**Kick-off: driverless pallet stacker, 1000 kg, 2 m lift**

Our dealers serve small warehouses and workshops that move pallets all day between floor and low racking, and can't spare a driver. They want a driverless stacker that works in the aisles they already have. We plan 300 a year. It is a mid-priced product: cost matters, but not ahead of reliability.

**Load.** 1000 kg, centred 600 mm from the fork heel and up to 100 mm off the middle. Fork tops must reach 2 m. A full load goes up in 25 s or less.

**Pallets.** 1200 x 1000 mm, open-bottomed, entered from the 1000 mm side. The outer blocks leave 710 mm clear, with a 145 mm block in the middle. The openings are 100 mm high.

**Room.**
- Travelling: at most 1.85 m long, 1.1 m wide and 2.2 m high.
- Raised: at most 3.0 m high.
- Turning: outside radius within 1.55 m.
- Mass: at most 850 kg without load, because some sites use a 2 t goods lift.

**Travel.** 1.2 m/s empty, on level, dry indoor floors with joints and dips up to 3 mm.

**People.** Staff walk in the same aisles, and may stand beside or behind the machine while it lifts. It must meet ISO 3691-4.

**Site.** Customers won't alter their floors for guidance. The machine must charge without anyone's help.

**Service.** A dealer's fitter, working on site with hand tools, must reach the electrics without lifting gear and be able to undo the drive wheel.

Processes and suppliers are open. Please come back with a layout, the main load cases and an honest list of weak spots.

**Design reasoning**

**Standing up without a counterweight**

The load sets the layout. A counterbalanced truck fails first: within 1.85 m, forks of about 1.17 m leave 0.68 m of body, so its weight acts at most some 0.35 m behind a front axle. Balancing 1000 kg at 0.6 m takes 1000 x 0.6 / 0.35 = 1700 kg, twice the limit. Legs outside the pallet fail on width: two 60 mm wheels beside a 1000 mm pallet already make 1120.

So the legs run under the forks, which the open-bottomed pallet allows. The heel is 484 from the nose, the load centre 1084 and the load axle 1360. The load therefore stands 276 inside the wheelbase.

The forks are 230 wide at 450 centres, 680 over both. That leaves 15 a side in the 710 opening. Their lowered top is at 81, and under the 6 mm top sheet there is room for 70 mm load wheels with 5 to spare.

The load axle takes 897/1173 of the payload, 7.5 kN. With the load 100 off the middle, one leg gets 7.5 / 2 + 9.81 x 100 / 450 = 5.9 kN, as the drive wheel stands in the middle. At 984 from the root that is 5.8 kN m, or 100 MPa in a leg of 140 x 50, before the truck's own weight. I flame cut the base and both legs from one S355 plate, so no weld lies at the roots.

The load tyres are 7.5 thick and are changed at 5 of wear. The leg cheeks, which hold the wheel pins, therefore stand 9.6 above the floor on new tyres and 4.6 on worn ones. Set at 4.5, they would touch a 3 mm joint after 1.5 of wear. That leaves 15 of steel under each pin, but the wheel pushes the pin up, into 17: half of 5.9 kN on 17 x 20 mm is 9 MPa.

Each fork is a bent 6 mm S355 channel. Its worst moment is 9.81 kN x 0.72 x 0.6 m = 4.25 kN m. The plain channel would reach 360 MPa, past yield. Two welded bars of 30 x 44 in each fork bring the heel to 86 MPa and the section through the heel hatch to 95. Just beyond the bars' ends, a spread load gives about 140. The local peak beside the heel weld needs strain gauges.

**Two metres of lift under a 2.2 m ceiling**

With a single-stage mast, the upper carriage roller would have to climb to 640 + 1950 = 2590, far above the travelling limit. I use two stages, both from one rolled channel of 120 x 38 x 15. The inner mast rises 975 and leaf chains double that, so the fork top goes from 81 to 2031.

A ram lifting the carriage directly would need 1950 of stroke. Its barrel alone would end at about 2140, and the ram's head would break the ceiling.

Two 35 mm rams stand between the rails, 187 each side of the middle. With my estimates of 125 kg for the carriage and 115 kg for the inner mast, they push 2 x 1125 x 9.81 + 115 x 9.81 = 23.2 kN. Over 1924 mm² that is 121 bar. The relief valve is full open at 170, and the cylinders are rated for 200. Treated as bare rod over its full 2.1 m, each ram buckles at 33 kN, against 16 kN at relief pressure.

Lifting in 25 s takes 39 mm/s x 1924 mm² = 4.5 l/min. At about 136 bar that is 1.0 kW, so a bought 2.2 kW, 8 l/min unit has enough in hand. Burst valves in the cylinders guard against a broken pipe.

Load and carriage put about 8 kN m on the mast. An off-centre load sends 65 % to one rail: 5.2 kN m over 67 900 mm³ is 77 MPa. The main rollers see up to 9.5 kN. Side thrust is 9.81 kN x 100 / 510 = 1.9 kN, and a small roller inside each main roller's stub takes it by rolling on the web. Shims set its play to 0.3.

**One wheel that drives and steers**

The turning radius settles the steering. At 60 degrees of lock the front corner would sweep about 1.71 m. At 90 degrees the truck turns about the middle of the load axle, and the nose sweeps 1.36 m. Hard stops stand at 95.

A traction motor that turns with the wheel is simpler, but its 16 mm cable would flex at every corner. I fix the motor on the steering axis, and the gearbox turns beneath it on a crossed roller bearing. The motor gives 3000 / 25 = 120 rpm on a 210 mm wheel, 1.32 m/s. With 6 of wear on the tyre that is still 1.24, where a 27:1 gearbox would give 1.15 and miss the 1.2. At 2 % rolling resistance the laden truck needs 336 N, or 35 N m, of the 102 N m rated. The 8 N m brake gives 8 x 25 / 0.105 = 1.90 kN, about 1.1 m/s² laden, provided the tyre grips.

For steering on the spot I assume the truck's whole weight stands in front with 2.3 kN of the load, less the castors' share: 8.1 kN on the wheel. With friction of 0.7 and a quarter of the tyre's width as lever, that takes 99 N m. The steering motor gives 150 rated, through 50:1 and a 90 to 20 tooth pair. One 33 mm housing has the bearing's seat and both motor pilots bored in one set-up, so the 137.5 gear centres don't depend on welding.

Rigid castors would lift the drive wheel off a dip. These are sprung, carry about 600 N each and move 6 either way. Shims keep them within 2 of mid travel as the tyre wears.

**Seeing people and the building**

A lidar near 1.91 m navigates by the building itself. Safety scanners at both front corners and a rubber edge round the bumper guard the nose. The scanners' fields also stop the lift for anyone beside the mast. A third scanner on the base looks aft over the legs and stops the lift for anyone there. The low carriage blinds it below 150 of lift, so lowering pauses there and goes on slowly, with a sounder, once the field is clear. A foot put under after that goes unseen. Before release a second pressure sensor, read by the safety controller, must stop the forks when they meet one, yet let them sink on where a carried pallet lands. How it tells the two apart has still to be worked out, and the force left on the foot has to be measured.

Forks first with the carriage low, only a photoelectric sensor in each fork tip looks ahead, 0.3 m far, at 0.3 m/s at most. Anyone beside those two beams goes unseen, so the fork end needs personnel detection across its full width.

**Making 300 a year**

At this volume, cutting and bending beat tooling. Chassis, inner mast and carriage are weldments of laser-cut sheet, plate and sawn bar, coated with the tracks masked. Stubs and sheaves are turned, and the gears are hobbed from 42CrMo4. The cover is vacuum-formed ABS with 3 degrees of draft; injection tools would be spread over too few. Motors, gearbox, cylinders, chains, bearings, battery and sensors are bought.

**Cables, assembly and service**

Only the two carriage cables flex in normal work. They run over pulleys beside the chain sheaves, and springs keep them taut. Many other leads lie in ducts beside the battery and in rings across the control plate. Bent steel pipes feed the fixed barrels.

The drive unit is built on the bench, raised into the chassis and held by five M10 screws. Cylinders and pipes follow, then the mast with its carriage is lowered in from above. Power unit, battery, electrics, front sensors and covers come last. The front cover hangs on hooks while its screws are out. A hatch in the skirt shows the wheel's lower bolts when the wheel is steered square; the truck must be jacked before the wheel drops out.

**Check against the brief**

- Payload 1000 kg: static strength met by calculation, with about 140 MPa in the forks against 355; fatigue of their welds isn't shown and must be worked out; proof load to be tested.
- Fork height 2 m: met unladen, 2031. For a full load, the sag of legs, mast and forks has yet to be worked out against the 31 in hand.
- Lift in 25 s: met by calculation, 4.5 l/min needed of 8; to be timed.
- Pallet fit: met, 15 a side, 37 each side of the middle block and 81 high in 100. Docking to that accuracy is to be tested.
- Size: met, 1650 x 990 x 1990 against 1850 x 1100 x 2200, and 2682 raised against 3000.
- Turning radius: met, 1.36 m against 1.55.
- Mass: met at 715 kg specified against 850; to be weighed.
- Speed: met, 1.32 m/s at rated motor speed on a new tyre and 1.24 with 6 of wear.
- Floor: met by calculation, with 4 of castor travel and, on load tyres worn by the 5 allowed, 9.6 - 5 = 4.6 under the leg cheeks against 3; worn tyres are to be tested.
- ISO 3691-4: missed as long as a foot put under the forks in the last 150 of lowering, or a person in the way of the low forks, goes unseen; the rest is to be tested, including braking grip and tilt with a raised load.
- Unaltered floors: to be tested on site.
- Charging unaided: provided by side contacts that stay dead until the truck has docked; to be tested.
- Work all day: not shown. The battery holds 48 V x 44 Ah = 2.1 kWh and refills in about 1.1 h at 40 A; a day's drives, lifts and charging stops must be added up.
- Service: electrics met, behind a screwed cover; wheel access to be tried.
- Cost: not costed; parts and labour must be priced before release.

The model doesn't have the second pressure sensor or the detection across the fork end yet.

Three weak spots are my own trades. The forks don't enter the 800 face of a EUR pallet. The leg cheeks run only 4.6 above the floor once the load tyres have lost 5, so tyre wear there needs watching. The castors need a shim drawn out for every 2 of wear.

design.py (build123d, millimetres) builds the pieces and their assembly, and ends with product, the parts list, where each made piece names the folder of its shop programs. Part 1 of 6:

FILE: design.py
"""Driverless pallet stacker, 1000 kg, 2 m lift. x across (+x is its left side), y rearward from the nose, z up."""

import functools
import math

from build123d import *


LENGTH, WIDTH, HEIGHT = 1650, 990, 1990
STROKE = 975  # of the rams; the chains double it
PAYLOAD, LOAD_CENTRE = 1000, 600

# Mast
RAIL_DEEP, RAIL_WIDE, RAIL_WALL = 120, 38, 15  # one rolled channel for both stages, with parallel flanges
OUTER_X, OUTER_Y, MAST_TOP = 371, 252, 1732  # back of the web, front flange, top
INNER_X, INNER_Y, INNER_LOW, INNER_TOP = 323, 256, 76, 1697
OUTER_MID, INNER_MID, INNER_GAP = OUTER_Y + RAIL_DEEP / 2, INNER_Y + RAIL_DEEP / 2, INNER_X - RAIL_WIDE
RAIL_SCREWS = [(341, 1616), (360, 1590), (360, 1335)]  # they plug the threads for optional fittings
MAST_ROLLER_Z, CARRIAGE_ROLLER_Z = (130, 690), (130, 640)
ROLLER_D, ROLLER_BORE, ROLLER_WIDE, ROLLER_RACE, ROLLER_SPACE = 89.6, 45, 18, 62, OUTER_X - RAIL_WALL - INNER_X
STUB_SPIGOT, STUB_SPIGOT_LONG, STUB_COLLAR, STUB_STAND, STUB_HOLE = 12.8, 6, 56, 9, 13
STUB_LONG, STUB_BORE, STUB_FLOOR, ROLLER_CLIP_T = 31, 35, 3, 1.75
SIDE_ROLLER, SIDE_AXLE_LONG = (12, 24, 11.8), 30  # RNA22/8: bore, outside, width; 1.9 kN and 710 MPa on the web with the rated load 100 off centre
SIDE_PLAY, ROLLER_SHIM = 0.3, 1  # 0 to 2.5 of shims under each cradle set its side roller short of the rail's web, once, as the mast is built
CRADLE_D, CRADLE_HIGH, CRADLE_SLOT, CRADLE_PIN, CRADLE_PIN_X = STUB_BORE - 0.05, 26.5, 12.2, (4, 10), 10
CRADLE_AXLE = ROLLER_SPACE - SIDE_PLAY - SIDE_ROLLER[1] / 2 - ROLLER_SHIM - STUB_FLOOR
CRADLE_FLOOR = CRADLE_AXLE - SIDE_ROLLER[1] / 2 - 0.7
LOWER_TIE, CROSSHEAD, TOP_TIE = (460, 100), (1175, 120), (INNER_TOP - 50, 50)  # underside and height
MAST_CAP_T, RUB_STRIP, RUB_STRIP_AT = 10, (5, 80, 25), (292, 68)
TIE_HALF, TIE_Z, TIE_HIGH, TIE_T, TIE_HOLES = 348, 1416, 32, 16, (203, 234)
BEAM_HALF, BEAM_TOP, BEAM_HIGH, BEAM_DEEP, BEAM_T = 399, 1715, 75, 50, 8
BEAM_Y, BEAM_CABLE_X, BEAM_CABLE_Y, BEAM_CABLE_Z, BEAM_HOLE = OUTER_Y - BEAM_DEEP, 55, 231, 1674, 25
GUSSET_X, BEAM_DUCT, BEAM_DUCT_X = 340, 32, (85, 325)
EYE_Y, EYE_Z, EYE_R, EYE_HOLE, EYE_T, EYE_FOOT = 333, 1768, 35, 42, 15, (285, 1632)
PANEL_X, PANEL_T, PANEL_LOW, PANEL_REAR_X = 403, 2, 237, 350
PANEL_SCREW_X, PANEL_SCREW_Z, PANEL_TOP_SCREWS = 362, (400, 890, 1270, 1520), [(301, 1645), (337, 1645)]
PANEL_NOTCHES, EDGE_TRIM = [(825, 895), (1648, 1700)], (18, 5, 1.5)  # cable ways in the front return
DOME_AT, DOME_D, DOME_HIGH = (319, 1612), 48, 24
STRIP_Y, STRIP_Z, STRIP_WIDE, STRIP_HIGH, STRIP_SCREWS = 319, 1428, 46, 404, 340

# Lift drive
RAM_X, RAM_Y, RAM_D, BARREL_D, BARREL_BORE = 187, 316, 35, 50, 42
BARREL_FLOOR, RAM_COLLAR, GLAND_LONG, RAM_SPIGOT, PORT_Z = 20, 39, 65, 20, 500
COLLAR_FLATS, RAM_FOOT, FOOT_RELIEF = 38, 20, 2  # the oil passes the ram's collar along six flats, whose lands are narrower than the port, and gets under its foot
HEAD_Z, HEAD_WIDE, HEAD_HIGH, HEAD_LONG = 1205, 50, 80, 114
SHEAVE_Y, SHEAVE_Z, SHEAVE_PITCH, SHEAVE_D, SHEAVE_WIDE, SHEAVE_GROOVE = 350, 1248, 100, 106, 32, 21
SHEAVE_BEARING, LOAD_BEARING = (25, 52, 15, 33.6), (20, 47, 14, 28.6)  # 6205 and 6204: bore, outside, width, inner ring
SHIM_T, PULLEY_WIDE, CHAIN_D, LIFT_CABLE_D = 2, 20, 12, 6
CHAIN_X = RAM_X + HEAD_WIDE / 2 + SHIM_T + SHEAVE_WIDE / 2
PULLEY_X = RAM_X - HEAD_WIDE / 2 - SHIM_T - PULLEY_WIDE / 2
CHAIN_FRONT, CHAIN_REAR = SHEAVE_Y - SHEAVE_PITCH / 2, SHEAVE_Y + SHEAVE_PITCH / 2
CLIP_T, CLIP_SLOT, CLIP_GROOVE, PIN_END = 1.2, 1.3, {20: 19, 25: 23.9, 45: 42.5}, 4  # DIN 471
SHEAVE_PIN_GRIP = PULLEY_WIDE + HEAD_WIDE + SHEAVE_WIDE + 2 * SHIM_T + 0.3
PULLEY_D, KEEPER_T, KEEPER_HIGH, KEEPER_GAP = SHEAVE_D + 2, 12, 8, 2
CABLE_LUG, CABLE_LUG_Z, CABLE_LUG_HOLE, LUG_BUSH, COLLAR = (24, 60, 5), 445, 12, (10, 18, 15), (18, 12, 10)
SPRING_WIRE, SPRING_D, SPRING_COILS, SPRING_FREE, SPRING_FITTED = 1.6, 16, 18, 92, 62  # 37 N on each carriage cable, with 28 of travel left
ANCHOR_SHANK, ANCHOR_HEAD, ANCHOR_RISE = 85, 40, 25
PUMP_X, PUMP_Y, PUMP_Z, MANIFOLD, MANIFOLD_HIGH, VALVE_LONG = -268, 159, 545, 110, 60, 50
TANK, TANK_NECK, TANK_OFFSET, FILLER_AT = (128, 150, 180), 30, 8, (36, -79)
PUMP_MOTOR_D, PUMP_MOTOR_HIGH, PUMP_SCREWS = 114, 215, 82
PUMP_PLATE, PUMP_MOUNTS, MOUNT_LONG = (180, 110, 5), (150, 80), 15
PUMP_BACK = OUTER_Y - 6 - MOUNT_LONG - PUMP_PLATE[2] - PUMP_Y
TEE, TEE_SCREWS, TEE_OUTLET_X, PORT_LONG = (120, 44, 36), [(-48, 15), (48, 15)], 22, 9
STUD_D, STUD_PITCH, STUD_LONG, UNION_FLATS, UNION_NUT = 13.2, 1.34, 12, 19, 15  # ISO 8434-1, 10 L with a G 1/4 stud
UNION_LONG, ELBOW_OUT, ELBOW_LEG = 26, 25, 30
PIPE_D, PIPE_WALL, PIPE_R, PIPE_TOP = 10, 1.5, 25, 590
FEED_X, FEED_Z, SENSOR_PORT_Y, PRESSURE_SENSOR_LONG = -TEE[0] / 2 - ELBOW_OUT, 350, -37, 44
MAST_SWITCH_AT, MAST_SWITCH_LONG = (-185, 505), 50  # it sees the lower tie while the forks are at travel height
BUFFER_D, BUFFER_HIGH, BUFFER_X, BUFFER_Y = 20, 12, 265, 330
REEL_X, REEL_Y, REEL, REEL_SCREWS = -85, 380, (70, 64, 70), 86

# Chassis
BASE_LOW, BASE_TOP, BASE_REAR, BASE_TONGUE, BASE_WELL = 16, 66, 376, 436, 148
LEG_WIDE, LEG_ROOT, CHEEK_LAP = 140, (15, 30), 135  # radii inside and outside each leg's root
LEG_END, LEG_BAR_T, LEG_BAR_TOP, LEG_BELLY, LEG_RAMP, LEG_TOE = 1460, 20, 62, 12, 1230, (30, 9.5)  # the load tyres are changed at 5 of wear, which leaves 4.6 under the toe
LEG_END_LOW, LEG_END_HIGH, WHEEL_BAY = 18, 40, 45
LOAD_Y, LOAD_D, LOAD_WIDE, LOAD_HUB, LOAD_SPACER = 1360, 70, 60, 55, 4
LOAD_SHIM = 1.8  # 0 to 4 of shims beside the wheels and under each circlip take up the leg's width as cut and welded
LOAD_PIN_GRIP = LEG_WIDE + 2 * (LEG_BAR_T + LOAD_SHIM) + 0.4
SKIRT_FRONT, SKIRT_FLAT, SKIRT_ANGLE, SKIRT_LOW, SKIRT_T, SKIRT_R = 33, 137, 18, 48, 8, 12
SKIRT_HOLES, SKIRT_HOLE_Z, SKIRT_CABLE, SKIRT_THREADS = (196, 234), 89, (225, 150), [(-30, 105), (4, 105)]
DOOR_HALF, DOOR_TOP = 132, 100
DOORWAY = (100, 92)  # the wheel's bolts face it when the wheel is steered square
DECK_LOW, DECK_T, DECK_TONGUE = 307, 20, (250, 356)  # the drive plate
DECK_TOP, DECK_HALF, DECK_HOLE = DECK_LOW + DECK_T, 318, (-170, 78)
WALL_T, WALL_X, WALL_LOW = 6, 150, 30
WALL_Y = OUTER_Y - WALL_T
HOSE_WAY_D, SKIRT_WAY_D, SCREEN_WAY_D = 26, 14, 16  # for cables and hoses
GLAND_THREAD, GLANDS = 16, [(84, 395), (-118, 395), (84, 355), (-136, 360)]  # both carriage cables, the lane scanner's and the height encoder's
WALL_CREST, WALL_CREST_Z = 168, 1338
APRON_T, APRON_LOW, APRON_FRONT, APRON_NOSE = 30, 160, 166, 192
CASTER_X, CASTER_Y, CASTER_TOP, CASTER_PLATE, CASTER_SCREWS = 276, 165, 112, (104, 6), 84
CASTER_D, CASTER_WIDE, CASTER_GAP, CASTER_TRAIL, CASTER_SHELF_T, CASTER_SHELF_X = 75, 26, 16, 25, 12, 205
CASTER_HEAD, CASTER_RACE, CASTER_PIN, CASTER_AXLE = 64, 10, 30, 12
CASTER_TRAVEL, CASTER_TOWER, CASTER_GUIDE, CASTER_COLLAR, CASTER_SPRING = 6, (54, 85), 30, (46, 20, 26), (5, 34, 54)
CASTER_SHIM_T, CASTER_SHIMS = 2, 5  # 4 to 6 set a castor to mid travel on a new, loaded tyre; one comes out for each 2 of wear, and the tyre is changed at 6
CASTER_SHELF_LOW = CASTER_TOP + CASTER_SHIMS * CASTER_SHIM_T

# Drive and steering unit
STEER_Y, WHEEL_D, WHEEL_WIDE, WHEEL_RIM, WHEEL_WEB, WHEEL_PILOT, WHEEL_PCD = 187, 210, 70, 170, 14, 50, 80
AXLE_Z, TRACTION_RATIO, STEER_RATIO, STEER_RANGE, STEER_STOP = WHEEL_D / 2, 25, 50, 90, 95
CASE_D, CASE_LOW, CASE_TOP, CASE_PILOT, CASE_THREAD, BEVEL_D, BEVEL_X = 190, 216, 260, 60, 19, 144, (44, 104)
MODULE, RING_TEETH, PINION_TEETH, BACKLASH, RING_FACE, RING_HUB = 2.5, 90, 20, 0.1, 20, 134
PINION_X, PINION_LOW, PINION_FACE, PINION_LONG, PINION_HUB = MODULE * (RING_TEETH + PINION_TEETH) / 2, 258, 24, 40, 36
SLEW_BORE, SLEW_D, SLEW_WIDE, SLEW_PITCH, SLEW_ROLLER, SLEW_IN, SLEW_OUT, SLEW_SINK = 90, 210, 25, 147.5, 10, 112, 187, 8.6  # RU148G
SLEW_LOW, SLEW_SEAT, SLEW_CLEAR, SLEW_RECESS, SLEW_SPIGOT, SLEW_PILOT, SLEW_ACCESS = 286, SLEW_D + 0.1, 162, 2, 4, SLEW_BORE - 0.04, 15
HOUSING_LOW, HOUSING_TOP, HOUSING_R, HOUSING_LOBE, HOUSING_RADII, HOUSING_PLAY = 292, 325, 117, (184, 46), (35, 8), 1
HOUSING_SCREW_R, HOUSING_SCREW_ANGLES = 130, (40, 140, 195, 250, 305)
MOTOR_Z, MOTOR_D, MOTOR_LONG, MOTOR_FLANGE, MOTOR_PILOT, MOTOR_PCD = HOUSING_TOP, 110, 187, 12, 80, 130
SHAFT_D, SHAFT_LONG, KEY, KEY_RISE, INPUT_D = 19, 40, 6, 2.5, 32
BRAKE_Z, BRAKE_D, BRAKE_LONG, BRAKE_PCD, BRAKE_SLEEVE, BRAKE_HUB = MOTOR_Z + MOTOR_LONG, 103, 50, 90, 11, 30
BRAKE_FLANGE, BRAKE_DISC, BRAKE_PLATE = 7, 7, 6
ENCODER_Z, ENCODER_D, ENCODER_HIGH, ENCODER_BORE, ENCODER_SCREWS = BRAKE_Z + BRAKE_LONG, 50, 26, 15, 62
REDUCER_FLANGE, REDUCER_SCREWS, REDUCER_PILOT, REDUCER_D, REDUCER_HIGH, REDUCER_SHAFT = 88, 66, 58, 80, 85, 20
SERVO_SIDE, SERVO_HIGH, SERVO_SOCKETS = 60, 135, (85, 120)
LAY_X, LAY_D, LAY_RATIO, LAY_WHEEL, LAY_FACE, CROWN_D, CROWN_X = 62, 25, 4, 99, (222, 238), 120, (76, 88)
OUTPUT_D, OUTPUT_LONG, OUTPUT_FLANGE, ENCODER_HUB, ENCODER_COLLAR = 45, 46, 104, 25, 8
STATOR_D, ROTOR_D, JOURNAL_D, END_SHIELD, TERMINAL_BOX, TERMINAL_Z = 98, 55, 25, 20, (48, 90, 50), 490
MOTOR_CABLE_D, MOTOR_GLAND, MOTOR_GLAND_AT = 16, (28, 24), (-73, 470)  # three phases of 10 mm2 in a screen, through an M25 gland
HOME_R, HOME_ANGLE, HOME_LONG, HOME_LUG = 126, 225, 80, (20, 10)
STOP_R, STOP_PIN, NIPPLE_R, NIPPLE_ANGLE = 125, (16, 55), 111, 280
GEAR_CASE_R, GEAR_CASE_T, GEAR_CASE_HIGH, GEAR_CASE_GAP = (138, 33), 2, 45, 0.5  # radii round ring gear and pinion
GEAR_POSTS, GEAR_POST_RIM = [(x, s * 33) for s in (1, -1) for x in (192, -150)], (10, 17)

# Carriage and forks, 680 over both: 15 spare a side in a 1200 x 1000 pallet with blocks of 145
FORK_X, FORK_WIDE, FORK_HIGH, FORK_TOP, FORK_T, FORK_R = 225, 230, 60, 81, 6, 7.5
HEEL_Y, FORK_END, TIP_R, TONGUE, SEAM = 484, 1546, 95, (140, 74), 1
FORK_UNDER, FORK_LONG = FORK_TOP - FORK_T, FORK_END - HEEL_Y
TIP_SCREWS = [(x, y) for x in (-36, 36) for y in (1590, 1628)]
TIP_CARRIER, TIP_CARRIER_T, TIP_NOSE, TIP_RIB_X, TIP_RIB = (180, 1440, 1640), 10, (58, 1570), 50, (1520, 1628, 24)
TIP_SENSOR_Y, TIP_SENSOR, TIP_SENSOR_SCREWS = 1590, (44, 30, 20), 30
DOUBLER_T, DOUBLER_HIGH, DOUBLER_LONG, DOUBLER_LOW = 30, 44, 450, 22
CONDUIT_D, CONDUIT_WALL, CONDUIT_Y = 8, 1, (560, 1450)
CONDUIT_X, CONDUIT_Z = FORK_X - FORK_WIDE / 2 + FORK_T + FORK_R + CONDUIT_D / 2, FORK_UNDER - CONDUIT_D / 2  # it lies beside the fork's inner bend
HATCH_Y, HATCH, HATCH_SCREWS = 590, (90, 170), [(-25, -70), (25, -70)]
BAR_T, BAR_HALF, BAR_LOW, BAR_KNEE, BAR_TOP, BAR_TOP_HALF = 40, 360, 22, 98, 175, 323
BAR_Y = HEEL_Y - BAR_T
CHEEK_T, CHEEK_LOW, CHEEK_FRONT = 20, BASE_TOP + BUFFER_HIGH, 278
CHEEK_X, CHEEK_TOP = INNER_X - RAIL_WALL - ROLLER_SPACE, INNER_TOP - BUFFER_HIGH - STROKE
REST_T, REST_SHOULDER, REST_TOP, REST_HALF, REST_RIB = 20, 450, 614, 206, 40
LUG_LOW, LUG_T, LUG_WIDE, LUG_LONG, WIRE_LUG_Z = 120, 25, 50, 68, 425
JUNCTION, JUNCTION_Z = (40, 40, 54), 135
FLAP_X, FLAP_Z, FLAP, FLAP_SCREWS, FLAP_WINDOW = 75, 112, (56, 66), 84, (60, 70)  # the pallet switches lie in windows of the carriage bar
FLAP_BACK, FLAP_SUNK, FLAP_WALL = 14, 4, 3  # behind the bar, and short of its load face
PADDLE, PADDLE_PROUD, PADDLE_TRAVEL = (42, 52), 25, 27  # it goes in past the load face, so a pallet bears on steel

# Covers; a plan is (front, crown radius, corner radius, half width at the back)
SKIN, DRAFT, BOND, PAINT, TRIM_R = 3, 3, 0.2, 0.1, 4  # the sides draw off the tool at 3 degrees
COVER_LOW, COVER_FRONT, COVER_LEAN, COVER_CROWN, COVER_CORNER = 170, 14, 0.018, 880, 70
NECK_PLAN, NECK_EDGE, NECK_TOP = (53, 847, 95, PANEL_X), 1206, 1300
RECESS_CROWN, RECESS_FRONT, RECESS_LOW, RECESS_FOOT = 850, (38, 49), 505, 572
RECESS_HALF, RECESS_RIM = (205, 218, 243), (274, 290)
SHOULDER_Z, SHOULDER_END, BAND_LOW, BAND_DIP, BAND_DIP_X, BAND_RISE, BAND_END = 1140, 1176, 1190, 1168, 286, 0.36, 203
BAND_SCREW_X, BAND_SCREW_Z, CUP_D = 294, 1193, 22
COVER_SCREW_Y, COVER_SCREW_Z, LUG_HIGH, LUG_LAP = 229, (298, 691, 1170), 30, 12
HOOK, HOOK_T, MAGNET = (208, 247, 42), 10, (20, 8, 4)
BRACKET_T, TAPPED_T = 3, 5  # of plain brackets, and of those that are tapped M5
GRIP_Y, GRIP_Z, GRIP, GRIP_R, GRIP_RIM, GRIP_DEEP = 221, 1012, (32, 206), 8, 6, 6
CONSOLE_Z, CONSOLE_TILT, CONSOLE_LIP, CONSOLE_HIGH, CONSOLE_RADII = 1195, 17, 8, 47, (6, 12)
CONSOLE_PLAN, DESK_PLAN = (50, 850, 98, PANEL_X + 1), (92, 900, 70, 306)
GROOVE_HALF, GROOVE_HIGH, GROOVE_DRAFT = 141, 17, 10
LEDGE_X, LEDGE_WIDE, LEDGE_SCREWS, LEDGE_REACH, LEDGE_AT = 228, 84, 56, 38, 24
STOP_AT, STOP_SEAT, STOP_DISC, STOP_HEAD, BUTTON_HOLE = (350, 194), 70, 66, 38, 22.5
STOP_REST_X, STOP_REST_Y, STOP_REST_HIGH, STOP_REST_GAP = 323, (176, 205), 40, 0.5
ISOLATOR_AT, KEY_AT, START_AT, MODE_AT = (203, 150), (-272, 185), (-240, 165), (-203, 150)
RIM_BUTTONS_AT, AERIAL_AT, AERIAL_TOP = [(181, 90), (222, 100), (-181, 90)], (160, 158), 1473
PANEL_THREAD, BARREL_LONG, SWITCH_DEEP = 22, 14, 35  # M22 x 1.5 panel units
ISOLATOR_D, ISOLATOR_DEEP, ISOLATOR_STUDS = 40, 45, 22
SCREEN, SCREEN_FOOT, SCREEN_TILT, VESA = (274, 210, 14), (95, 1251), 15, 75  # VESA 75
SCREEN_HOLDER_WIDE, HOLDER_SCREW_Z = 100, 1320
CHARGE_Y, CHARGE_Z, CHARGE, CONTACT, CONTACT_PITCH, CONTACT_SCREWS = 274, 406, (144, 80, 22), (126, 20, 5), 44, 45
CHARGE_GROOVE, CHARGE_SHOULDER, TERMINAL_LUG = (14, 7), 20, (8, 20, 1.5)
CONTACT_SEAT, TERMINAL_POST, TERMINAL_FLATS, TERMINAL_WAY = CHARGE[2] + 1 - CONTACT[2], 30, 10, 12

# Bumper and scanners
BUMPER_FLAT, BUMPER_ANGLE, BUMPER_END, BUMPER_RADII = 140, 15, 285, (400, 75)
EDGE_DEEP, EDGE_LOW, EDGE_HIGH, CARRIER_LOW, CARRIER_T, CARRIER_BAND = 20, 28, 22, 36, 8, (14, 34)
BUMPER_TAB_X, BUMPER_TAB_Z, BUMPER_TAB_WIDE, BUMPER_ARM_Y, BUMPER_ARM_Z, BUMPER_STUD = 120, 68, 28, 270, 57, (228, 51)
BUMPER_EAR_T, BUMPER_EAR_SCREWS = 4, (395, 425)
EDGE_WAY_D, EDGE_WAY_Y = 12, 62  # a notch in the carrier behind the clip lets the safety edge's lead dip under the skirt
GUARD_Z, GUARD_HIGH, GUARD_FACE, GUARD_CORNER, GUARD_SCREW_X, GUARD_SCREW_Y = 116, 70, 52, (426, 82), 346, 264
GUARD_R, GUARD_WINDOW, GUARD_WINDOW_AT = 27, (22, 20), 0.64  # so far along the front wing
SCANNER_AT = (421, 124)  # just ahead of the line of the skirt's slanted face, so that both fields meet 14 before the bumper
SCANNER_SIDE, SCANNER_NOSE, SCANNER_BODY, SCANNER_LOW, SCANNER_STUDS = 60, 24, 58, 53, [(-20, -20), (20, -20), (0, 20)]
SCANNER_TOP, SCANNER_STUD_LONG, STRAP_REACH, CLIP_REACH = GUARD_Z - GUARD_HIGH / 2 + SCANNER_BODY, 28, 30, 9
LANE_Y, LANE_TOP = 408, BASE_TOP + 2 + SCANNER_TOP - SCANNER_LOW  # a third scanner looks aft over the legs, under the raised forks
LANE_BRACKET_WIDE, LANE_BRACKET_Y, LANE_SCREWS = 64, 346, [(s * 20, 366) for s in (1, -1)]

# Sensor head
POST_HALF, POST_FRONT, POST_LOW, POST_TOP, POST_T, POST_GAP = 79, 108, 1582, 1849, 3, 50
POST_HOLES, POST_RIB, POST_RIB_Z = [(120, 1777), (136, 1763), (120, 1718)], (26, 30), (1731, 1789)
PORTAL_HALF, PORTAL_TOP, PORTAL_T, PORTAL_LEG, POST_SCREWS = 107, 1795, 25, 28, [(x, z) for x in (-94, 94) for z in (1700, 1777)]
ROOF, ROOF_Y, PILLAR_D, PILLARS = (160, 150, 3), 157, 10, [(68, 97), (-68, 217)]
HEAD_SCREWS = [(x, y) for x in (-63, 63) for y in (122, 182)]
LIDAR_Y, LIDAR_D, LIDAR_Z, LIDAR_PCD, LIDAR_CABLE, STAND = 142, 94, (1874, 1908, 1921, 1932), 70, (16, 158), (110, 100, 2)
TRAY_T, TRAY_Y, TRAY_SCREW_Z, TRAY_NOSE = 2, 145, 1613, (45, 72)
SPOT_AT, CAMERA_AT, CAMERA_SCREWS, SPOT, CAMERA = (-22, 92), (22, 112), 20, (38, 36, 46), (38, 28, 26)

# Battery and electrics
BATTERY_X, BATTERY, BATTERY_FOOT, SHELF_Z, SHELF_T, SHELF_DROP = 75, (430, 148, 255), 24, 654, 6, 48
SHELF_SIDE = 40  # the shelf's side flanges end above the bends of the drives' leads
BATTERY_Y, SHELF_LONG = WALL_Y - 4 - BATTERY[1] / 2, BATTERY[0] + 2 * BATTERY_FOOT + 20
BATTERY_SCREWS = [(BATTERY_X + sx * (BATTERY[0] + BATTERY_FOOT) / 2, BATTERY_Y + y) for sx in (1, -1) for y in (-50, 50)]
BATTERY_POLES = [(195, -48), (25, -48), (-170, -48)]  # plus, minus, CAN
SHELF_SCREWS = [(BATTERY_X + x, SHELF_Z - 32) for x in (-210, -120, 120, 210)]
PLATE_HALF, PLATE_Z, PLATE_T, PLATE_STAND = 340, (940, 1172), 5, 8
PLATE_Y, PLATE_SCREWS = WALL_Y - PLATE_STAND - PLATE_T, [(x, z) for x in (-328, 34, 328) for z in (952, 1160)]
BOARD, BOARD_AT, BOARD_STAND, BOARD_HOLES = (120, 100, 1.6), (-45, 1105), 10, [(u, v) for u in (-55, 55) for v in (-45, 45)]
EAR, EAR_T = 12, 3
SOCKET_D, SOCKET_HIGH, PLUG_PITCH, PLUG_ROW, CABLE_BEND = 13, 5, 16, 35, 3.2
DUCT, DUCT_WALL, DUCT_X, DUCT_Z = (30, 100, 260), 1.5, (341, -191), 792  # one each side of the battery
RING, RING_WALL, RING_X, RING_Y, RING_Z = (56, 44, 10), 3, (-122, 34, 190, 316), 126, 1036  # the harness crosses the control plate in these
ON_PLATE = {  # middle (x, z), size (across, up, deep), sockets (columns, rows)
    "Navigation computer": ((-222, 1098), (180, 110, 55), (5, 2)), "Wireless unit": ((-272, 985), (90, 50, 30), (3, 1)),
    "Sounder": ((-140, 982), (56, 56, 35), (1, 1)), "Converter": ((-40, 985), (130, 64, 35), (4, 2)),
    "Safety controller": ((110, 1102), (130, 105, 65), (5, 5)), "Fuse holder": ((290, 1108), (36, 96, 35), (1, 3)),
    "Main contactor": ((278, 985), (54, 66, 55), (2, 3)), "Precharge unit": ((215, 982), (40, 56, 35), (1, 3)),
    "Busbar block": ((115, 982), (140, 50, 30), (4, 2)), "Control fuse": ((205, 1100), (24, 44, 30), (1, 2)), "Charge fuse": ((241, 1108), (30, 70, 30), (1, 2))}
ON_WALL = {
    "Traction drive": ((238, 470), (92, 180, 55), (2, 5)), "Steering drive": ((326, 512), (60, 110, 40), (2, 4)),
    "Charge contactor": ((322, 388), (54, 66, 55), (2, 3)), "Pump drive": ((-122, 505), (80, 140, 45), (2, 4))}
PLUGS = [  # the board's upper and lower row, from -x
    ["CAN", "Mode", "Rim right", "Rim left", "Rim outer", "Spot lamp"], ["Light strip", "Sounder", "Supply", "Dome lamp", "Precharge", "Charge coil"]]
DEVICES, MOTOR_SOCKET = {**ON_PLATE, **ON_WALL}, ("Traction drive", 4)

# Standard fasteners; every screw and nut but those of the terminals goes in with medium thread locker
PITCH = {3: 0.5, 4: 0.7, 5: 0.8, 6: 1, 8: 1.25, 10: 1.5, 12: 1.75, 16: 2}
CLEAR = {3: 3.4, 4: 4.5, 5: 5.5, 6: 6.6, 8: 9, 10: 11, 12: 13.5, 16: 17.5}
CAP_HEAD = {3: 5.5, 4: 7, 5: 8.5, 6: 10, 8: 13, 10: 16, 12: 18}
BUTTON_HEAD = {4: 7.6, 5: 9.5, 6: 10.5, 8: 14}
PRESS = 0.02  # of a bearing's outer ring, N7
HEX_KEY = {3: 2.5, 4: 3, 5: 4, 6: 5, 8: 6, 10: 8, 12: 10}
NUT = {4: (7, 3.2, 2.2), 5: (8, 4.7, 2.7), 8: (13, 6.8, 4), 10: (16, 8.4, 5), 12: (18, 10.8, 6), 16: (24, 14.8, 8)}  # across flats, full, thin

ORIGIN = (0, 0, 0)
UP, DOWN, FORE, AFT, LEFT, RIGHT = (0, 0, 1), (0, 0, -1), (0, -1, 0), (0, 1, 0), (1, 0, 0), (-1, 0, 0)
SIDES = (1, -1)
STANDING = (Align.CENTER, Align.CENTER, Align.MIN)


# Features that many pieces share


def sin(angle):
    return math.sin(math.radians(angle))


def cos(angle):
    return math.cos(math.radians(angle))


def tan(angle):
    return math.tan(math.radians(angle))


def on(point, way):
    """A place at a point with its z along a way, and its x level."""
    way = Vector(way).normalized()
    level = Vector(UP).cross(way)
    return Plane(origin=point, x_dir=level if level.length > 1e-6 else LEFT, z_dir=way).location


def ring_of(pcd, count, start=0, z=0, at=(0, 0)):
    return [(at[0] + pcd / 2 * cos(start + 360 * k / count), at[1] + pcd / 2 * sin(start + 360 * k / count), z) for k in range(count)]


def grid_of(across, along, z=0, at=(0, 0)):
    return [(at[0] + sx * across / 2, at[1] + sy * along / 2, z) for sx in SIDES for sy in SIDES]


def both(half):
    """A whole outline from its +x half."""
    return [*half, *[(-x, y) for x, y in reversed(half)]]


def block(x, y, z, mode=Mode.ADD):
    """A box between two values on each axis."""
    with Locations((sum(x) / 2, sum(y) / 2, sum(z) / 2)):
        Box(abs(x[1] - x[0]), abs(y[1] - y[0]), abs(z[1] - z[0]), mode=mode)


def boss(d, points, way, long, mode=Mode.ADD):
    with Locations(*[on(p, way) for p in points]):
        Cylinder(d / 2, long, align=STANDING, mode=mode)


def holes(d, points, way, deep):
    boss(d, points, way, deep, Mode.SUBTRACT)


def drilled(d, points, way, deep):
    """Blind holes that end in the drill's point."""
    holes(d, points, way, deep)
    with Locations(*[on(Vector(p) + Vector(way) * deep, way) for p in points]):
        Cone(d / 2, 0, d / 2 / tan(59), align=STANDING, mode=Mode.SUBTRACT)


def tapped(d, points, way, deep):
    """Blind threads, drilled three pitches deeper."""
    drilled(round(d - PITCH[d], 1), points, way, deep + 3 * PITCH[d])
    holes(d, points, way, deep)


def countersunk(d, points, way, deep):
    """Holes for ISO 10642 heads."""
    holes(CLEAR[d], points, way, deep)
    rim = 1.12 * d
    with Locations(*[on(p, way) for p in points]):
        Cone(rim, CLEAR[d] / 2, rim - CLEAR[d] / 2, align=STANDING, mode=Mode.SUBTRACT)


def outline(points, plane=Plane.XY):
    """A sketch through corners (u, v) or (u, v, radius)."""
    with BuildSketch(plane) as sketch:
        corners = [p[:2] for p in points]
        turning = sum(a[0] * b[1] - a[1] * b[0] for a, b in zip(corners, corners[1:] + corners[:1]))
        Polygon(*(corners if turning > 0 else corners[::-1]), align=None)
        for u, v, radius in (p for p in points if len(p) > 2):
            fillet(sketch.vertices().sort_by_distance((u, v, 0))[0], radius)
    return sketch.sketch


def mirrored(half):
    """A whole outline from its +x half, radii included."""
    return [*half, *[(-p[0], *p[1:]) for p in reversed(half)]]


def beside(path, gap):
    """A path moved to its left."""
    points = [Vector(p) for p in path]
    lefts = [Vector(UP).cross(b - a).normalized() for a, b in zip(points, points[1:])]
    pairs = zip([lefts[0], *lefts], [*lefts, lefts[-1]])
    return [tuple(p + (a + b) * (gap / (1 + a.dot(b))))[:2] for p, (a, b) in zip(points, pairs)]


def bent(path, t, r, plane=Plane.XY):
    """Section of a sheet t thick that lies left of a path, with inside radii r."""
    radii = r if isinstance(r, list) else [r] * (len(path) - 2)
    left = [(Vector(b) - Vector(a)).cross(Vector(c) - Vector(b)).Z > 0 for a, b, c in zip(path, path[1:], path[2:])]
    far = beside(path, t)
    near_side = [path[0], *[(*p, k + t * turn) for p, k, turn in zip(path[1:], radii, left)], path[-1]]
    far_side = [far[0], *[(*p, k + t * (not turn)) for p, k, turn in zip(far[1:], radii, left)], far[-1]]
    return outline(near_side + far_side[::-1], plane)


def turned(profile):
    """Revolves (radius, z) about z."""
    revolve(outline(profile, Plane.XZ), Axis.Z)


def across(y):
    """The plane at y with sketch axes x and z; it extrudes toward the nose."""
    return Plane.XZ.offset(-y)


def facet(x, z=0):
    """A point on the skirt's slanted face, and the way that face looks."""
    side = math.copysign(1, x)
    return Vector(x, SKIRT_FRONT + (abs(x) - SKIRT_FLAT) * tan(SKIRT_ANGLE), z), Vector(side * sin(SKIRT_ANGLE), -cos(SKIRT_ANGLE), 0)


def skirt_path():
    return both([(SKIRT_FLAT, SKIRT_FRONT), (OUTER_X, facet(OUTER_X)[0].Y), (OUTER_X, OUTER_Y)][::-1])[::-1]


def device_holes(name):
    wide, high, _ = DEVICES[name][1]
    return [(x, y * (high + EAR) / 2) for x in ((-wide / 2 + 8, wide / 2 - 8) if wide > 85 else (0,)) for y in SIDES]


def device_seats(names, y):
    return [(DEVICES[n][0][0] + u, y, DEVICES[n][0][1] + v) for n in names for u, v in device_holes(n)]


def device_sockets(name):
    """Row by row from the top, each from -x."""
    _, (wide, high, _), (columns, rows) = DEVICES[name]
    return [(wide * ((c + 0.5) / columns - 0.5), high * (0.5 - (r + 0.5) / rows)) for r in range(rows) for c in range(columns)]


def plug_at(name):
    """The middle of a plug on the board."""
    row = name in PLUGS[1]
    return (PLUGS[row].index(name) - (len(PLUGS[row]) - 1) / 2) * PLUG_PITCH, -PLUG_ROW if row else PLUG_ROW


# Covers


def plan_turn(plan):
    """The heading at which a plan's crown runs into its corner."""
    front, crown, corner, half = plan
    return math.degrees(math.asin((half * cos(DRAFT) + (front + crown - OUTER_Y) * sin(DRAFT) - corner) / (crown - corner))) - DRAFT


def plan_point(plan, heading, inset=0):
    """The point of a plan where it faces so many degrees from straight ahead."""
    front, crown, corner, _ = plan
    turn, radius = min(heading, plan_turn(plan)), corner - inset
    return (crown - corner) * sin(turn) + radius * sin(heading), front + crown - (crown - corner) * cos(turn) - radius * cos(heading)


def plan_heading(plan, x):
    return math.degrees(math.asin(x / plan[1]))


def plan_side(plan, y, inset=0):
    return plan[3] - (OUTER_Y - y) * tan(DRAFT) - inset / cos(DRAFT), y


def spread(start, end, count):
    return [start + (end - start) * k / (count - 1) for k in range(count)]


def hoop(runs):
    """A closed wire from the runs of its +x half, the first of which starts in the middle."""
    flip = lambda run: [(-x, y, z) for x, y, z in reversed(run)]
    runs = [*map(flip, runs[:0:-1]), flip(runs[0]) + runs[0][1:], *runs[1:]]
    edges = [Edge.make_spline([Vector(p) for p in run], parameters=spread(0, 1, len(run))) for run in runs]
    return Wire([*edges, Edge.make_line(runs[-1][-1], runs[0][0])])


def body_plan(z):
    return COVER_FRONT + COVER_LEAN * (z - COVER_LOW), COVER_CROWN, COVER_CORNER, PANEL_X


def recess_plan(z):
    share = (z - RECESS_FOOT) / (BAND_LOW - RECESS_FOOT)
    return RECESS_FRONT[0] + share * (RECESS_FRONT[1] - RECESS_FRONT[0]), RECESS_CROWN, COVER_CORNER, PANEL_X


def band_low(y):
    """Height of the band's lower edge, outside the recess."""
    return BAND_DIP + BAND_RISE * (y - plan_point(NECK_PLAN, plan_heading(NECK_PLAN, BAND_DIP_X))[1])


def console_low(y):
    return CONSOLE_Z + y * tan(CONSOLE_TILT)


def cover_body(inset=0, past=0):
    """The cover's solid form, ruled between six hoops: hem, foot and floor of the recess, both edges of the shoulder, top of the neck."""
    back, drop = OUTER_Y + past, inset / 3
    neck = lambda z: NECK_PLAN
    at = lambda plan, x, z: (*plan_point(plan(z), plan_heading(plan(z), x), inset), z)

    def row(middle, half, z, plan, wall, height):
        """The middle run, the recess's wall through (x, z), then flank, corner and side at height(share of the corner, y)."""
        crown = [at(middle, x, z) for x in spread(0, half, 4)]
        slope = [crown[-1], *[at(plan, x, level) for x, level in wall]]

        def point(heading, share):
            level = height(share, plan_point(plan(slope[-1][2]), heading)[1])
            return (*plan_point(plan(level), heading, inset), level)

        turn = plan_turn(plan(slope[-1][2]))
        flank = [slope[-1], *[point(h, 0) for h in spread(plan_heading(plan(z), wall[-1][0]), turn, 4)[1:]]]
        corner = [point(turn + s * (90 - DRAFT - turn), s) for s in spread(0, 1, 13)]
        return hoop([crown, slope, flank, corner, [corner[-1], (*plan_side(NECK_PLAN, back, inset), height(1, back))]])

    low, foot = COVER_LOW - past, RECESS_FOOT - drop / 2
    sweep_ = [(RECESS_HALF[0] + (RECESS_RIM[0] - RECESS_HALF[0]) * sin(a), foot - (RECESS_FOOT - RECESS_LOW) * cos(a)) for a in (18, 36, 54, 72)]
    level = lambda z: lambda share, y: z
    return Solid.make_loft([
        row(body_plan, RECESS_HALF[0], low, body_plan, [(x, low) for x, _ in sweep_], level(low)),
        row(body_plan, RECESS_HALF[0], RECESS_LOW - drop / 2, body_plan, sweep_, level(sweep_[-1][1])),
        row(recess_plan, RECESS_HALF[1], foot, body_plan, [(RECESS_RIM[0], foot + 18)], level(foot + 18)),
        row(recess_plan, RECESS_HALF[2], BAND_LOW - 9 - drop, body_plan, [(RECESS_RIM[1], SHOULDER_Z - drop)],
            lambda share, y: SHOULDER_Z - drop + (SHOULDER_END - SHOULDER_Z) * share**2),
        row(neck, RECESS_HALF[2], BAND_LOW - 1 - drop, neck, [(x, z - 1 - drop) for x, z in zip(spread(RECESS_HALF[2], BAND_DIP_X, 3), spread(BAND_LOW, BAND_DIP, 3))][1:],
            lambda share, y: band_low(y) - 1 - drop),
        row(neck, RECESS_HALF[2], NECK_TOP + past, neck, [(x, NECK_TOP + past) for x in spread(RECESS_HALF[2], BAND_DIP_X, 3)[1:]], level(NECK_TOP + past)),
    ], ruled=True)


def side_seat(side, y, z, inset=0):
    """A place on the cover's side, looking outward."""
    return on((side * plan_side(NECK_PLAN, y, inset)[0], y, z), (side * cos(DRAFT), -sin(DRAFT), 0))


def band_seat(side, inset=0):
    heading = plan_heading(NECK_PLAN, BAND_SCREW_X)
    x, y = plan_point(NECK_PLAN, heading, inset)
    return on((side * x, y, BAND_SCREW_Z), (side * sin(heading), -cos(heading), 0))


COVER_SCREWS = [(side, z) for side in SIDES for z in COVER_SCREW_Z]
COVER_EDGE = [(0, NECK_EDGE), (160, NECK_EDGE, TRIM_R), (BAND_END - 8, console_low(BAND_END - 8) - 0.5), (OUTER_Y + 10, console_low(OUTER_Y + 10) - 0.5)]
COVER_NOTCH = [(APRON_FRONT - 3, COVER_LOW - 10), (APRON_FRONT - 3, APRON_NOSE + 2, TRIM_R), (OUTER_Y + 10, PANEL_LOW + 6)]


def cover_seats():
    return [*[side_seat(side, COVER_SCREW_Y, z) for side, z in [*COVER_SCREWS, (1, CHARGE_Z)]], *map(band_seat, SIDES)]


def make_cover():
    with BuildPart() as cover:
        add(cover_body())
        add(cover_body(SKIN, 5), mode=Mode.SUBTRACT)
        extrude(outline([*COVER_EDGE, (OUTER_Y + 10, NECK_TOP + 10), (0, NECK_TOP + 10)], Plane.YZ), WIDTH / 2, both=True, mode=Mode.SUBTRACT)
        extrude(outline([*COVER_NOTCH, (OUTER_Y + 10, COVER_LOW - 10)], Plane.YZ), WIDTH / 2, both=True, mode=Mode.SUBTRACT)
        with BuildSketch(Plane.YZ):
            with Locations((GRIP_Y, GRIP_Z)):
                RectangleRounded(*GRIP, GRIP_R)
        extrude(amount=WIDTH / 2, both=True, mode=Mode.SUBTRACT)
        with Locations(*cover_seats()):
            Cylinder(CLEAR[6] / 2, 4 * SKIN, mode=Mode.SUBTRACT)
    return cover.part


def make_grip():
    with BuildPart() as grip:
        with BuildSketch():
            RectangleRounded(GRIP[0] + 2 * GRIP_RIM, GRIP[1] + 2 * GRIP_RIM, GRIP_R)
        extrude(amount=-GRIP_DEEP - SKIN)
        with BuildSketch():
            RectangleRounded(GRIP[0] - 2, GRIP[1] - 2, GRIP_R - 1)
        extrude(amount=-GRIP_DEEP, mode=Mode.SUBTRACT)
    return grip.part


def make_cover_hook():
    """Rests on a top lug, so that the cover hangs while its screws are out; its underside slopes as the cover comes off."""
    front, rear, high = HOOK
    corner = COVER_SCREW_Y - LUG_LAP
    under = lambda y: (y - COVER_SCREW_Y, (y - corner) * tan(CONSOLE_TILT))
    with BuildPart() as hook:
        extrude(outline([under(front), under(rear), (rear - COVER_SCREW_Y, high, 3), (front - COVER_SCREW_Y, high, 3)]), HOOK_T / 2, both=True)
    return hook.part


def band_breaks():
    """Headings at which the band's edges turn: end of the narrow middle, foot of the dip, start of the corner, end."""
    end = math.degrees(math.acos((plan_point(NECK_PLAN, 90)[1] - BAND_END) / (NECK_PLAN[2] + BOND + SKIN)))
    return plan_heading(NECK_PLAN, RECESS_HALF[2]), plan_heading(NECK_PLAN, BAND_DIP_X), plan_turn(NECK_PLAN), end


def band_edges(heading):
    """Heights of the band's lower and upper edge."""
    narrow, dip, _, _ = band_breaks()
    heading = abs(heading)
    low = BAND_LOW + (BAND_DIP - BAND_LOW) * max(heading - narrow, 0) / (dip - narrow) if heading < dip else band_low(plan_point(NECK_PLAN, heading)[1])
    return low + 0.5, console_low(plan_point(NECK_PLAN, heading, -BOND - SKIN)[1]) - BOND


def make_band():
    def section(heading):
        inner, outer = ((math.copysign(x, heading), y) for x, y in (plan_point(NECK_PLAN, abs(heading), -d) for d in (BOND, BOND + SKIN)))
        low, high = band_edges(heading)
        return Wire.make_polygon([(*inner, low), (*outer, low), (*outer, high), (*inner, high)])

    breaks = [*[-h for h in reversed(band_breaks())], *band_breaks()]
    with BuildPart() as band:
        for start, end in zip(breaks, breaks[1:]):
            add(Solid.make_loft([section(h) for h in spread(start, end, 9)]))
        with Locations(*map(band_seat, SIDES)):
            Cylinder(CLEAR[6] / 2, 4 * SKIN, mode=Mode.SUBTRACT)
    return band.part


CONSOLE_PLACE = Location((0, 0, CONSOLE_Z), (CONSOLE_TILT, 0, 0))


def on_console(x, y, high):
    """The console's own coordinates of a point that lies so high above its lower edge."""
    return x, y / cos(CONSOLE_TILT) + high * sin(CONSOLE_TILT), high * cos(CONSOLE_TILT)


@functools.cache
def console_form(inset=0, past=0):
    """Lip, sloping rim and desk."""

    def row(plan, high, inward, sink=0):
        turn = plan_turn(plan)
        points = [[plan_point(plan, h, inward) for h in headings] for headings in (spread(0, turn, 5), spread(turn, 90 - DRAFT, 9))]
        points.append([points[-1][-1], plan_side(plan, OUTER_Y + 20 + past, inward)])
        return hoop([[(*on_console(x, y, high)[:2], high * cos(CONSOLE_TILT) - sink) for x, y in run] for run in points])

    lip = [row(CONSOLE_PLAN, high, inset + high / CONSOLE_LIP) for high in (-past, CONSOLE_LIP - 2 * inset / 3)]
    return Solid.make_loft([*lip, row(DESK_PLAN, CONSOLE_HIGH, inset / 4, inset)], ruled=True)


@functools.cache
def console_seat(x, y, proud=0):
    """A place on the console's face over (x, y), in the console's coordinates."""
    top, way = Vector(on_console(x, y, 2 * CONSOLE_HIGH)), Vector(on_console(0, 0, -1))
    point, normal = console_form().find_intersection_points(Axis(top, way))[0]
    return Plane(point + normal * proud, x_dir=Vector(AFT).cross(normal), z_dir=normal).location


def stop_seat(side):
    return console_seat(side * STOP_AT[0], STOP_AT[1], 2)


def ledge_seats():
    """The places on the console's face that the screws into its ledges bear on."""
    corners = [Vector(on_console(s * LEDGE_X + k * LEDGE_SCREWS / 2, WALL_Y, CONSOLE_HIGH - SKIN / cos(CONSOLE_TILT))) for s in SIDES for k in SIDES]
    return [Pos(corner + Vector(0, -LEDGE_AT, SKIN)) for corner in corners]


def console_body(inset=0, past=0):
    floor, wall = GROOVE_HIGH * cos(CONSOLE_TILT) - inset, GROOVE_HALF + inset * tan(45 - GROOVE_DRAFT / 2)
    with BuildPart() as body:
        add(console_form(inset, past))
        for z, radius in (((CONSOLE_LIP - 2 * inset / 3) * cos(CONSOLE_TILT), CONSOLE_RADII[0]), (CONSOLE_HIGH * cos(CONSOLE_TILT) - inset, CONSOLE_RADII[1])):
            fillet([e for e in body.edges().filter_by_position(Axis.Z, z - 0.1, z + 0.1) if e.center().Y < OUTER_Y + 15], radius - inset)
        rim = STOP_SEAT / 2 - inset / 2
        for side in SIDES:
            seat = Plane(stop_seat(side) * Pos(0, 0, -inset))
            revolve(outline([(0, -10), (rim + 6, -10), (rim, 0, SKIN + 0.5 - inset), (0, 0)], Plane(seat.origin, seat.x_dir, -seat.y_dir)), Axis(seat.origin, seat.z_dir))
        extrude(outline(both([(wall, floor), (wall + CONSOLE_HIGH * tan(GROOVE_DRAFT), floor + CONSOLE_HIGH)]), Plane.XZ), -2 * OUTER_Y, mode=Mode.SUBTRACT)
        fillet([e for e in body.edges(Select.LAST) if abs(e.center().X) > wall + 0.3 and e.center().Y < OUTER_Y], CONSOLE_RADII[0] - inset)
    return body.part


def console_back():
    """The rear edge, which follows the bulkhead."""
    rear = lambda x, high: on_console(x, WALL_Y - 2, high)[:2]
    return mirrored([rear(PANEL_X + 10, CONSOLE_LIP), rear(PANEL_X - 6, CONSOLE_LIP), rear(DESK_PLAN[3], CONSOLE_HIGH), rear(GROOVE_HALF + 12, CONSOLE_HIGH),
                     (*rear(GROOVE_HALF + 12, GROOVE_HIGH), TRIM_R)])


def console_holes():
    """Seats and diameters."""
    buttons = [console_seat(*at) for at in (ISOLATOR_AT, KEY_AT, START_AT, MODE_AT, *RIM_BUTTONS_AT)] + [stop_seat(side) for side in SIDES]
    aerials = [console_seat(side * AERIAL_AT[0], AERIAL_AT[1]) for side in SIDES]
    return [(buttons, BUTTON_HOLE), (aerials, 8.5), (ledge_seats(), CLEAR[6]), ([screen_cable_seat()], SCREEN_WAY_D)]


def screen_cable_seat():
    return Pos(on_console(90, 200, GROOVE_HIGH))


def make_console():
    with BuildPart() as console:
        add(console_body())
        add(console_body(SKIN, 3), mode=Mode.SUBTRACT)
        extrude(outline([*console_back(), (-PANEL_X - 10, 2 * OUTER_Y), (PANEL_X + 10, 2 * OUTER_Y)]), 2 * CONSOLE_HIGH, both=True, mode=Mode.SUBTRACT)
        for seats, d in console_holes():
            with Locations(*seats):
                Cylinder(d / 2, 3 * SKIN, mode=Mode.SUBTRACT)
    return console.part

def make_console_ledge():
    """Its corner lies against the bulkhead, under the console."""
    tip = (-LEDGE_REACH * cos(CONSOLE_TILT), -LEDGE_REACH * sin(CONSOLE_TILT))
    with BuildPart() as ledge:
        extrude(bent([(0, -32), (0, 0), tip], TAPPED_T, TAPPED_T, Plane.YZ), LEDGE_WIDE / 2, both=True)
        seats = [(side * LEDGE_SCREWS / 2, -LEDGE_AT * cos(CONSOLE_TILT), -LEDGE_AT * sin(CONSOLE_TILT)) for side in SIDES]
        holes(5, seats, (0, sin(CONSOLE_TILT), -cos(CONSOLE_TILT)), TAPPED_T)
    return ledge.part


def make_stop_rest():
    """Stands on the bulkhead under a stop button, and takes the blow off the console."""
    seat = Plane(CONSOLE_PLACE * stop_seat(1) * Pos(0, 0, -SKIN - STOP_REST_GAP))
    front, rear = ((y, seat.intersect(Axis((STOP_REST_X + TAPPED_T / 2, y, 0), UP)).Z) for y in STOP_REST_Y)
    with BuildPart() as rest:
        extrude(outline([front, rear, (WALL_Y, rear[1]), (WALL_Y, rear[1] - STOP_REST_HIGH), (front[0], front[1] - 12)], Plane.YZ), TAPPED_T / 2, both=True)
    return rest.part


def make_band_arm():
    """Reaches from the bulkhead to a screw of the band."""
    seat, heading = band_seat(1, SKIN + BOND).position, plan_heading(NECK_PLAN, BAND_SCREW_X)
    along = lambda s: (seat.X + s * cos(heading), seat.Y + s * sin(heading))
    with BuildPart() as arm:
        extrude(bent([(along(-22)[0], WALL_Y), along(-22), along(12)], TAPPED_T, TAPPED_T), 10, both=True)
        holes(5, [(seat.X, seat.Y, 0)], (-sin(heading), cos(heading), 0), TAPPED_T)
    return arm.part


def side_lug(foot):
    """Takes a screw of the cover's side; foot: where its other leg ends."""
    side = lambda y: plan_side(NECK_PLAN, y, SKIN + BOND)
    with BuildPart() as lug:
        extrude(bent([side(COVER_SCREW_Y - LUG_LAP), side(foot[1]), foot], TAPPED_T, TAPPED_T), LUG_HIGH / 2, both=True)
        holes(5, [side_seat(1, COVER_SCREW_Y, 0).position], (-cos(DRAFT), sin(DRAFT), 0), 3 * TAPPED_T)
    return lug.part


def make_cover_lug():
    return side_lug((OUTER_X - LUG_LAP, WALL_Y))


def make_skirt_lug():
    return side_lug((OUTER_X, WALL_Y))


def make_charge_lug():
    x = PANEL_X + CHARGE[2] - CHARGE_GROOVE[1] - CHARGE_SHOULDER
    with BuildPart() as lug:
        extrude(bent([(x, COVER_SCREW_Y - 12), (x, WALL_Y), (OUTER_X - LUG_LAP, WALL_Y)], TAPPED_T, TAPPED_T), LUG_HIGH / 2, both=True)
        holes(5, [(x, CHARGE_Y - CONTACT_SCREWS, 0)], RIGHT, TAPPED_T)
    return lug.part


def screen_place():
    """The middle of the screen's face."""
    return Location((0, *SCREEN_FOOT), (90 - SCREEN_TILT, 0, 0)) * Pos(0, SCREEN[1] / 2, 0)


def make_screen_holder():
    """A leg behind the screen, a foot along the console's groove, and a flange on the bulkhead."""
    back = screen_place() * Pos(0, 0, -SCREEN[2])
    top = (back * Pos(0, VESA / 2 + 12, 0)).position
    floor = lambda y: console_low(y) + GROOVE_HIGH + 1
    knee = top.Y - (top.Z - floor(top.Y)) / (1 / tan(SCREEN_TILT) - tan(CONSOLE_TILT))
    path = [(top.Y, top.Z), (knee, floor(knee)), (WALL_Y, floor(WALL_Y)), (WALL_Y, HOLDER_SCREW_Z + 12)]
    with BuildPart() as holder:
        extrude(bent(path, TAPPED_T, 2 * TAPPED_T, Plane.YZ), SCREEN_HOLDER_WIDE / 2, both=True)
        holes(5, [(s * VESA / 2, WALL_Y, HOLDER_SCREW_Z) for s in SIDES], FORE, TAPPED_T)
        with Locations(*[back * Pos(p) for p in grid_of(VESA, VESA)]):
            Cylinder(CLEAR[4] / 2, 2 * TAPPED_T, mode=Mode.SUBTRACT)
    return holder.part


def make_side_panel(side):
    inner, rear, r = PANEL_X - PANEL_T, OUTER_Y + RAIL_DEEP + PANEL_T, PANEL_T
    with BuildPart() as panel:
        path = [(OUTER_X + 1, OUTER_Y), (PANEL_X, OUTER_Y), (PANEL_X, rear), (PANEL_REAR_X, rear)]
        extrude(bent(path, PANEL_T, r, Plane.XY.offset(PANEL_LOW)), MAST_TOP - 2 * PANEL_T - PANEL_LOW, dir=UP)
        lid = [(PANEL_X, MAST_TOP - 10), (PANEL_X, MAST_TOP), (OUTER_X + EYE_T + 1, MAST_TOP)]
        extrude(bent(lid, PANEL_T, r, across(OUTER_Y + 6)), rear - OUTER_Y - 12, dir=AFT)
        for notch in PANEL_NOTCHES + [(CHARGE_Z - 50, CHARGE_Z + 50)] * (side > 0):
            block((OUTER_X, PANEL_X - 9), (OUTER_Y, OUTER_Y + PANEL_T), notch, Mode.SUBTRACT)
        holes(CLEAR[5], [(PANEL_SCREW_X, rear, z) for z in PANEL_SCREW_Z], FORE, PANEL_T)
        holes(CLEAR[5], [(inner, *p) for p in PANEL_TOP_SCREWS], LEFT, PANEL_T)
        if side > 0:
            holes(BUTTON_HOLE, [(inner, *DOME_AT)], LEFT, PANEL_T)
            holes(18, [(inner, CHARGE_Y, CHARGE_Z + s * CONTACT_PITCH / 2) for s in SIDES], LEFT, PANEL_T)
            holes(CLEAR[5], [(inner, CHARGE_Y + CONTACT_SCREWS, CHARGE_Z)], LEFT, PANEL_T)
        else:
            holes(CLEAR[4], [(inner, STRIP_Y, STRIP_Z + s * STRIP_SCREWS / 2) for s in SIDES], LEFT, PANEL_T)
            holes(14, [(inner, STRIP_Y, STRIP_Z - 100)], LEFT, PANEL_T)
            mirror(about=Plane.YZ, mode=Mode.REPLACE)
    return panel.part


def make_side_panel_left():
    return make_side_panel(1)


def make_side_panel_right():
    return make_side_panel(-1)


def make_charge_block():
    long, high, thick = CHARGE
    rows = [s * CONTACT_PITCH / 2 for s in SIDES]
    with BuildPart() as part:
        with BuildSketch():
            RectangleRounded(long, high, 6)
        extrude(amount=thick)
        chamfer(part.edges().group_by(Axis.Z)[-1], 1.5)
        with BuildSketch(Plane.XY.offset(thick)):
            with Locations(*[(0, y) for y in rows]):
                RectangleRounded(CONTACT[0] + 0.6, CONTACT[1] + 0.6, 4.3)
        extrude(amount=CONTACT_SEAT - thick, mode=Mode.SUBTRACT)
        with BuildSketch(Plane.XY.offset(thick)):
            RectangleRounded(CONTACT[0], CHARGE_GROOVE[0], 4.3)
        extrude(amount=-CHARGE_GROOVE[1], mode=Mode.SUBTRACT)
        holes(TERMINAL_WAY, [(0, y, 0) for y in rows], UP, thick)  # each post bears on its strip, not on the plastic
        holes(CLEAR[5], [(CONTACT_SCREWS, 0, 0)], UP, thick)
        holes(CLEAR[6], [(-CONTACT_SCREWS, 0, 0)], UP, thick)
        holes(5, [(s * CONTACT_SCREWS, y, 0) for s in SIDES for y in rows], UP, thick)
    return part.part


def make_contact_strip():
    with BuildPart() as strip:
        with BuildSketch():
            RectangleRounded(*CONTACT[:2], 4)
        extrude(amount=CONTACT[2])
        countersunk(5, [(k * CONTACT_SCREWS, 0, CONTACT[2]) for k in (-1, 0, 1)], DOWN, CONTACT[2])
    return strip.part


# Chassis


def make_base_plate():
    """In one piece with both legs, so that no weld lies at their roots."""
    thick, end = BASE_TOP - BASE_LOW, LOAD_Y - WHEEL_BAY
    inner, outer = (FORK_X + s * LEG_WIDE / 2 for s in (-1, 1))
    half = [(OUTER_X, OUTER_Y), (OUTER_X, BASE_REAR), (outer, BASE_REAR, LEG_ROOT[1]), (outer, end), (inner, end), (inner, BASE_TONGUE, LEG_ROOT[0])]
    with BuildPart() as plate:
        extrude(outline(mirrored(half)), thick)
        holes(2 * BASE_WELL, [(0, STEER_Y, 0)], UP, thick)
        countersunk(10, [(s * RAM_X, RAM_Y, 0) for s in SIDES], UP, thick)
        tapped(6, [(s * BUFFER_X, BUFFER_Y, thick) for s in SIDES], DOWN, 14)
        tapped(5, ring_of(REEL_SCREWS, 2, z=thick, at=(REEL_X, REEL_Y)) + [(*p, thick) for p in LANE_SCREWS], DOWN, 12)
        for s in SIDES:
            tapped(6, [(s * OUTER_X, BUMPER_ARM_Y, BUMPER_ARM_Z - BASE_LOW)], (-s, 0, 0), 14)
    return plate.part


def make_leg_bar():
    """A cheek that laps a leg's end and carries the wheel pin. On new tyres its toe keeps inside the wheel's circle below 10, so it clears a step that high."""
    front, (reach, toe) = LOAD_Y - WHEEL_BAY - CHEEK_LAP, LEG_TOE
    profile = [(front, BASE_LOW), (LEG_RAMP, BASE_LOW), (LOAD_Y - reach, LEG_BELLY), (LOAD_Y, toe, 10), (LOAD_Y + reach, BASE_LOW), (LEG_END, BASE_LOW, 3),
               (LEG_END, LEG_BAR_TOP, 8), (front, LEG_BAR_TOP, 8)]
    with BuildPart() as bar:
        extrude(outline(profile, Plane.YZ), LEG_BAR_T / 2, both=True)
        holes(LOAD_BEARING[0], [(-LEG_BAR_T / 2, LOAD_Y, LOAD_D / 2)], LEFT, LEG_BAR_T)
    return bar.part


def make_leg_end():
    with BuildPart() as end:
        block((-LEG_WIDE / 2, LEG_WIDE / 2), (0, LEG_END - 10 - LOAD_Y - WHEEL_BAY), (0, LEG_END_HIGH))
    return end.part


def channel(back, front, low, high):
    """A length of mast channel that opens toward the middle."""
    block((back - RAIL_WIDE, back), (front, front + RAIL_DEEP), (low, high))
    block((back - RAIL_WIDE, back - RAIL_WALL), (front + RAIL_WALL, front + RAIL_DEEP - RAIL_WALL), (low, high), Mode.SUBTRACT)


def make_outer_rail(side):
    with BuildPart() as rail:
        channel(OUTER_X, OUTER_Y, BASE_TOP, MAST_TOP)
        tapped(5, [(x, OUTER_Y, z) for x, z in RAIL_SCREWS], AFT, 8)
        tapped(5, [(PANEL_SCREW_X, OUTER_Y + RAIL_DEEP, z) for z in PANEL_SCREW_Z], FORE, 10)
        tapped(6, [(OUTER_X, GUARD_SCREW_Y, GUARD_Z)], RIGHT, 9)
        if side < 0:
            drilled(CLEAR[8], [(-x, y, z) for x, y, z in pump_mounts(OUTER_Y) if -x > OUTER_X - RAIL_WIDE], AFT, 3)  # room for the power unit's studs
            mirror(about=Plane.YZ, mode=Mode.REPLACE)
    return rail.part


def make_outer_rail_left():
    return make_outer_rail(1)


def make_outer_rail_right():
    return make_outer_rail(-1)


def make_rubbing_strip():
    with BuildPart() as strip:
        Box(*RUB_STRIP, align=(Align.CENTER, Align.MIN, Align.MIN))
    return strip.part
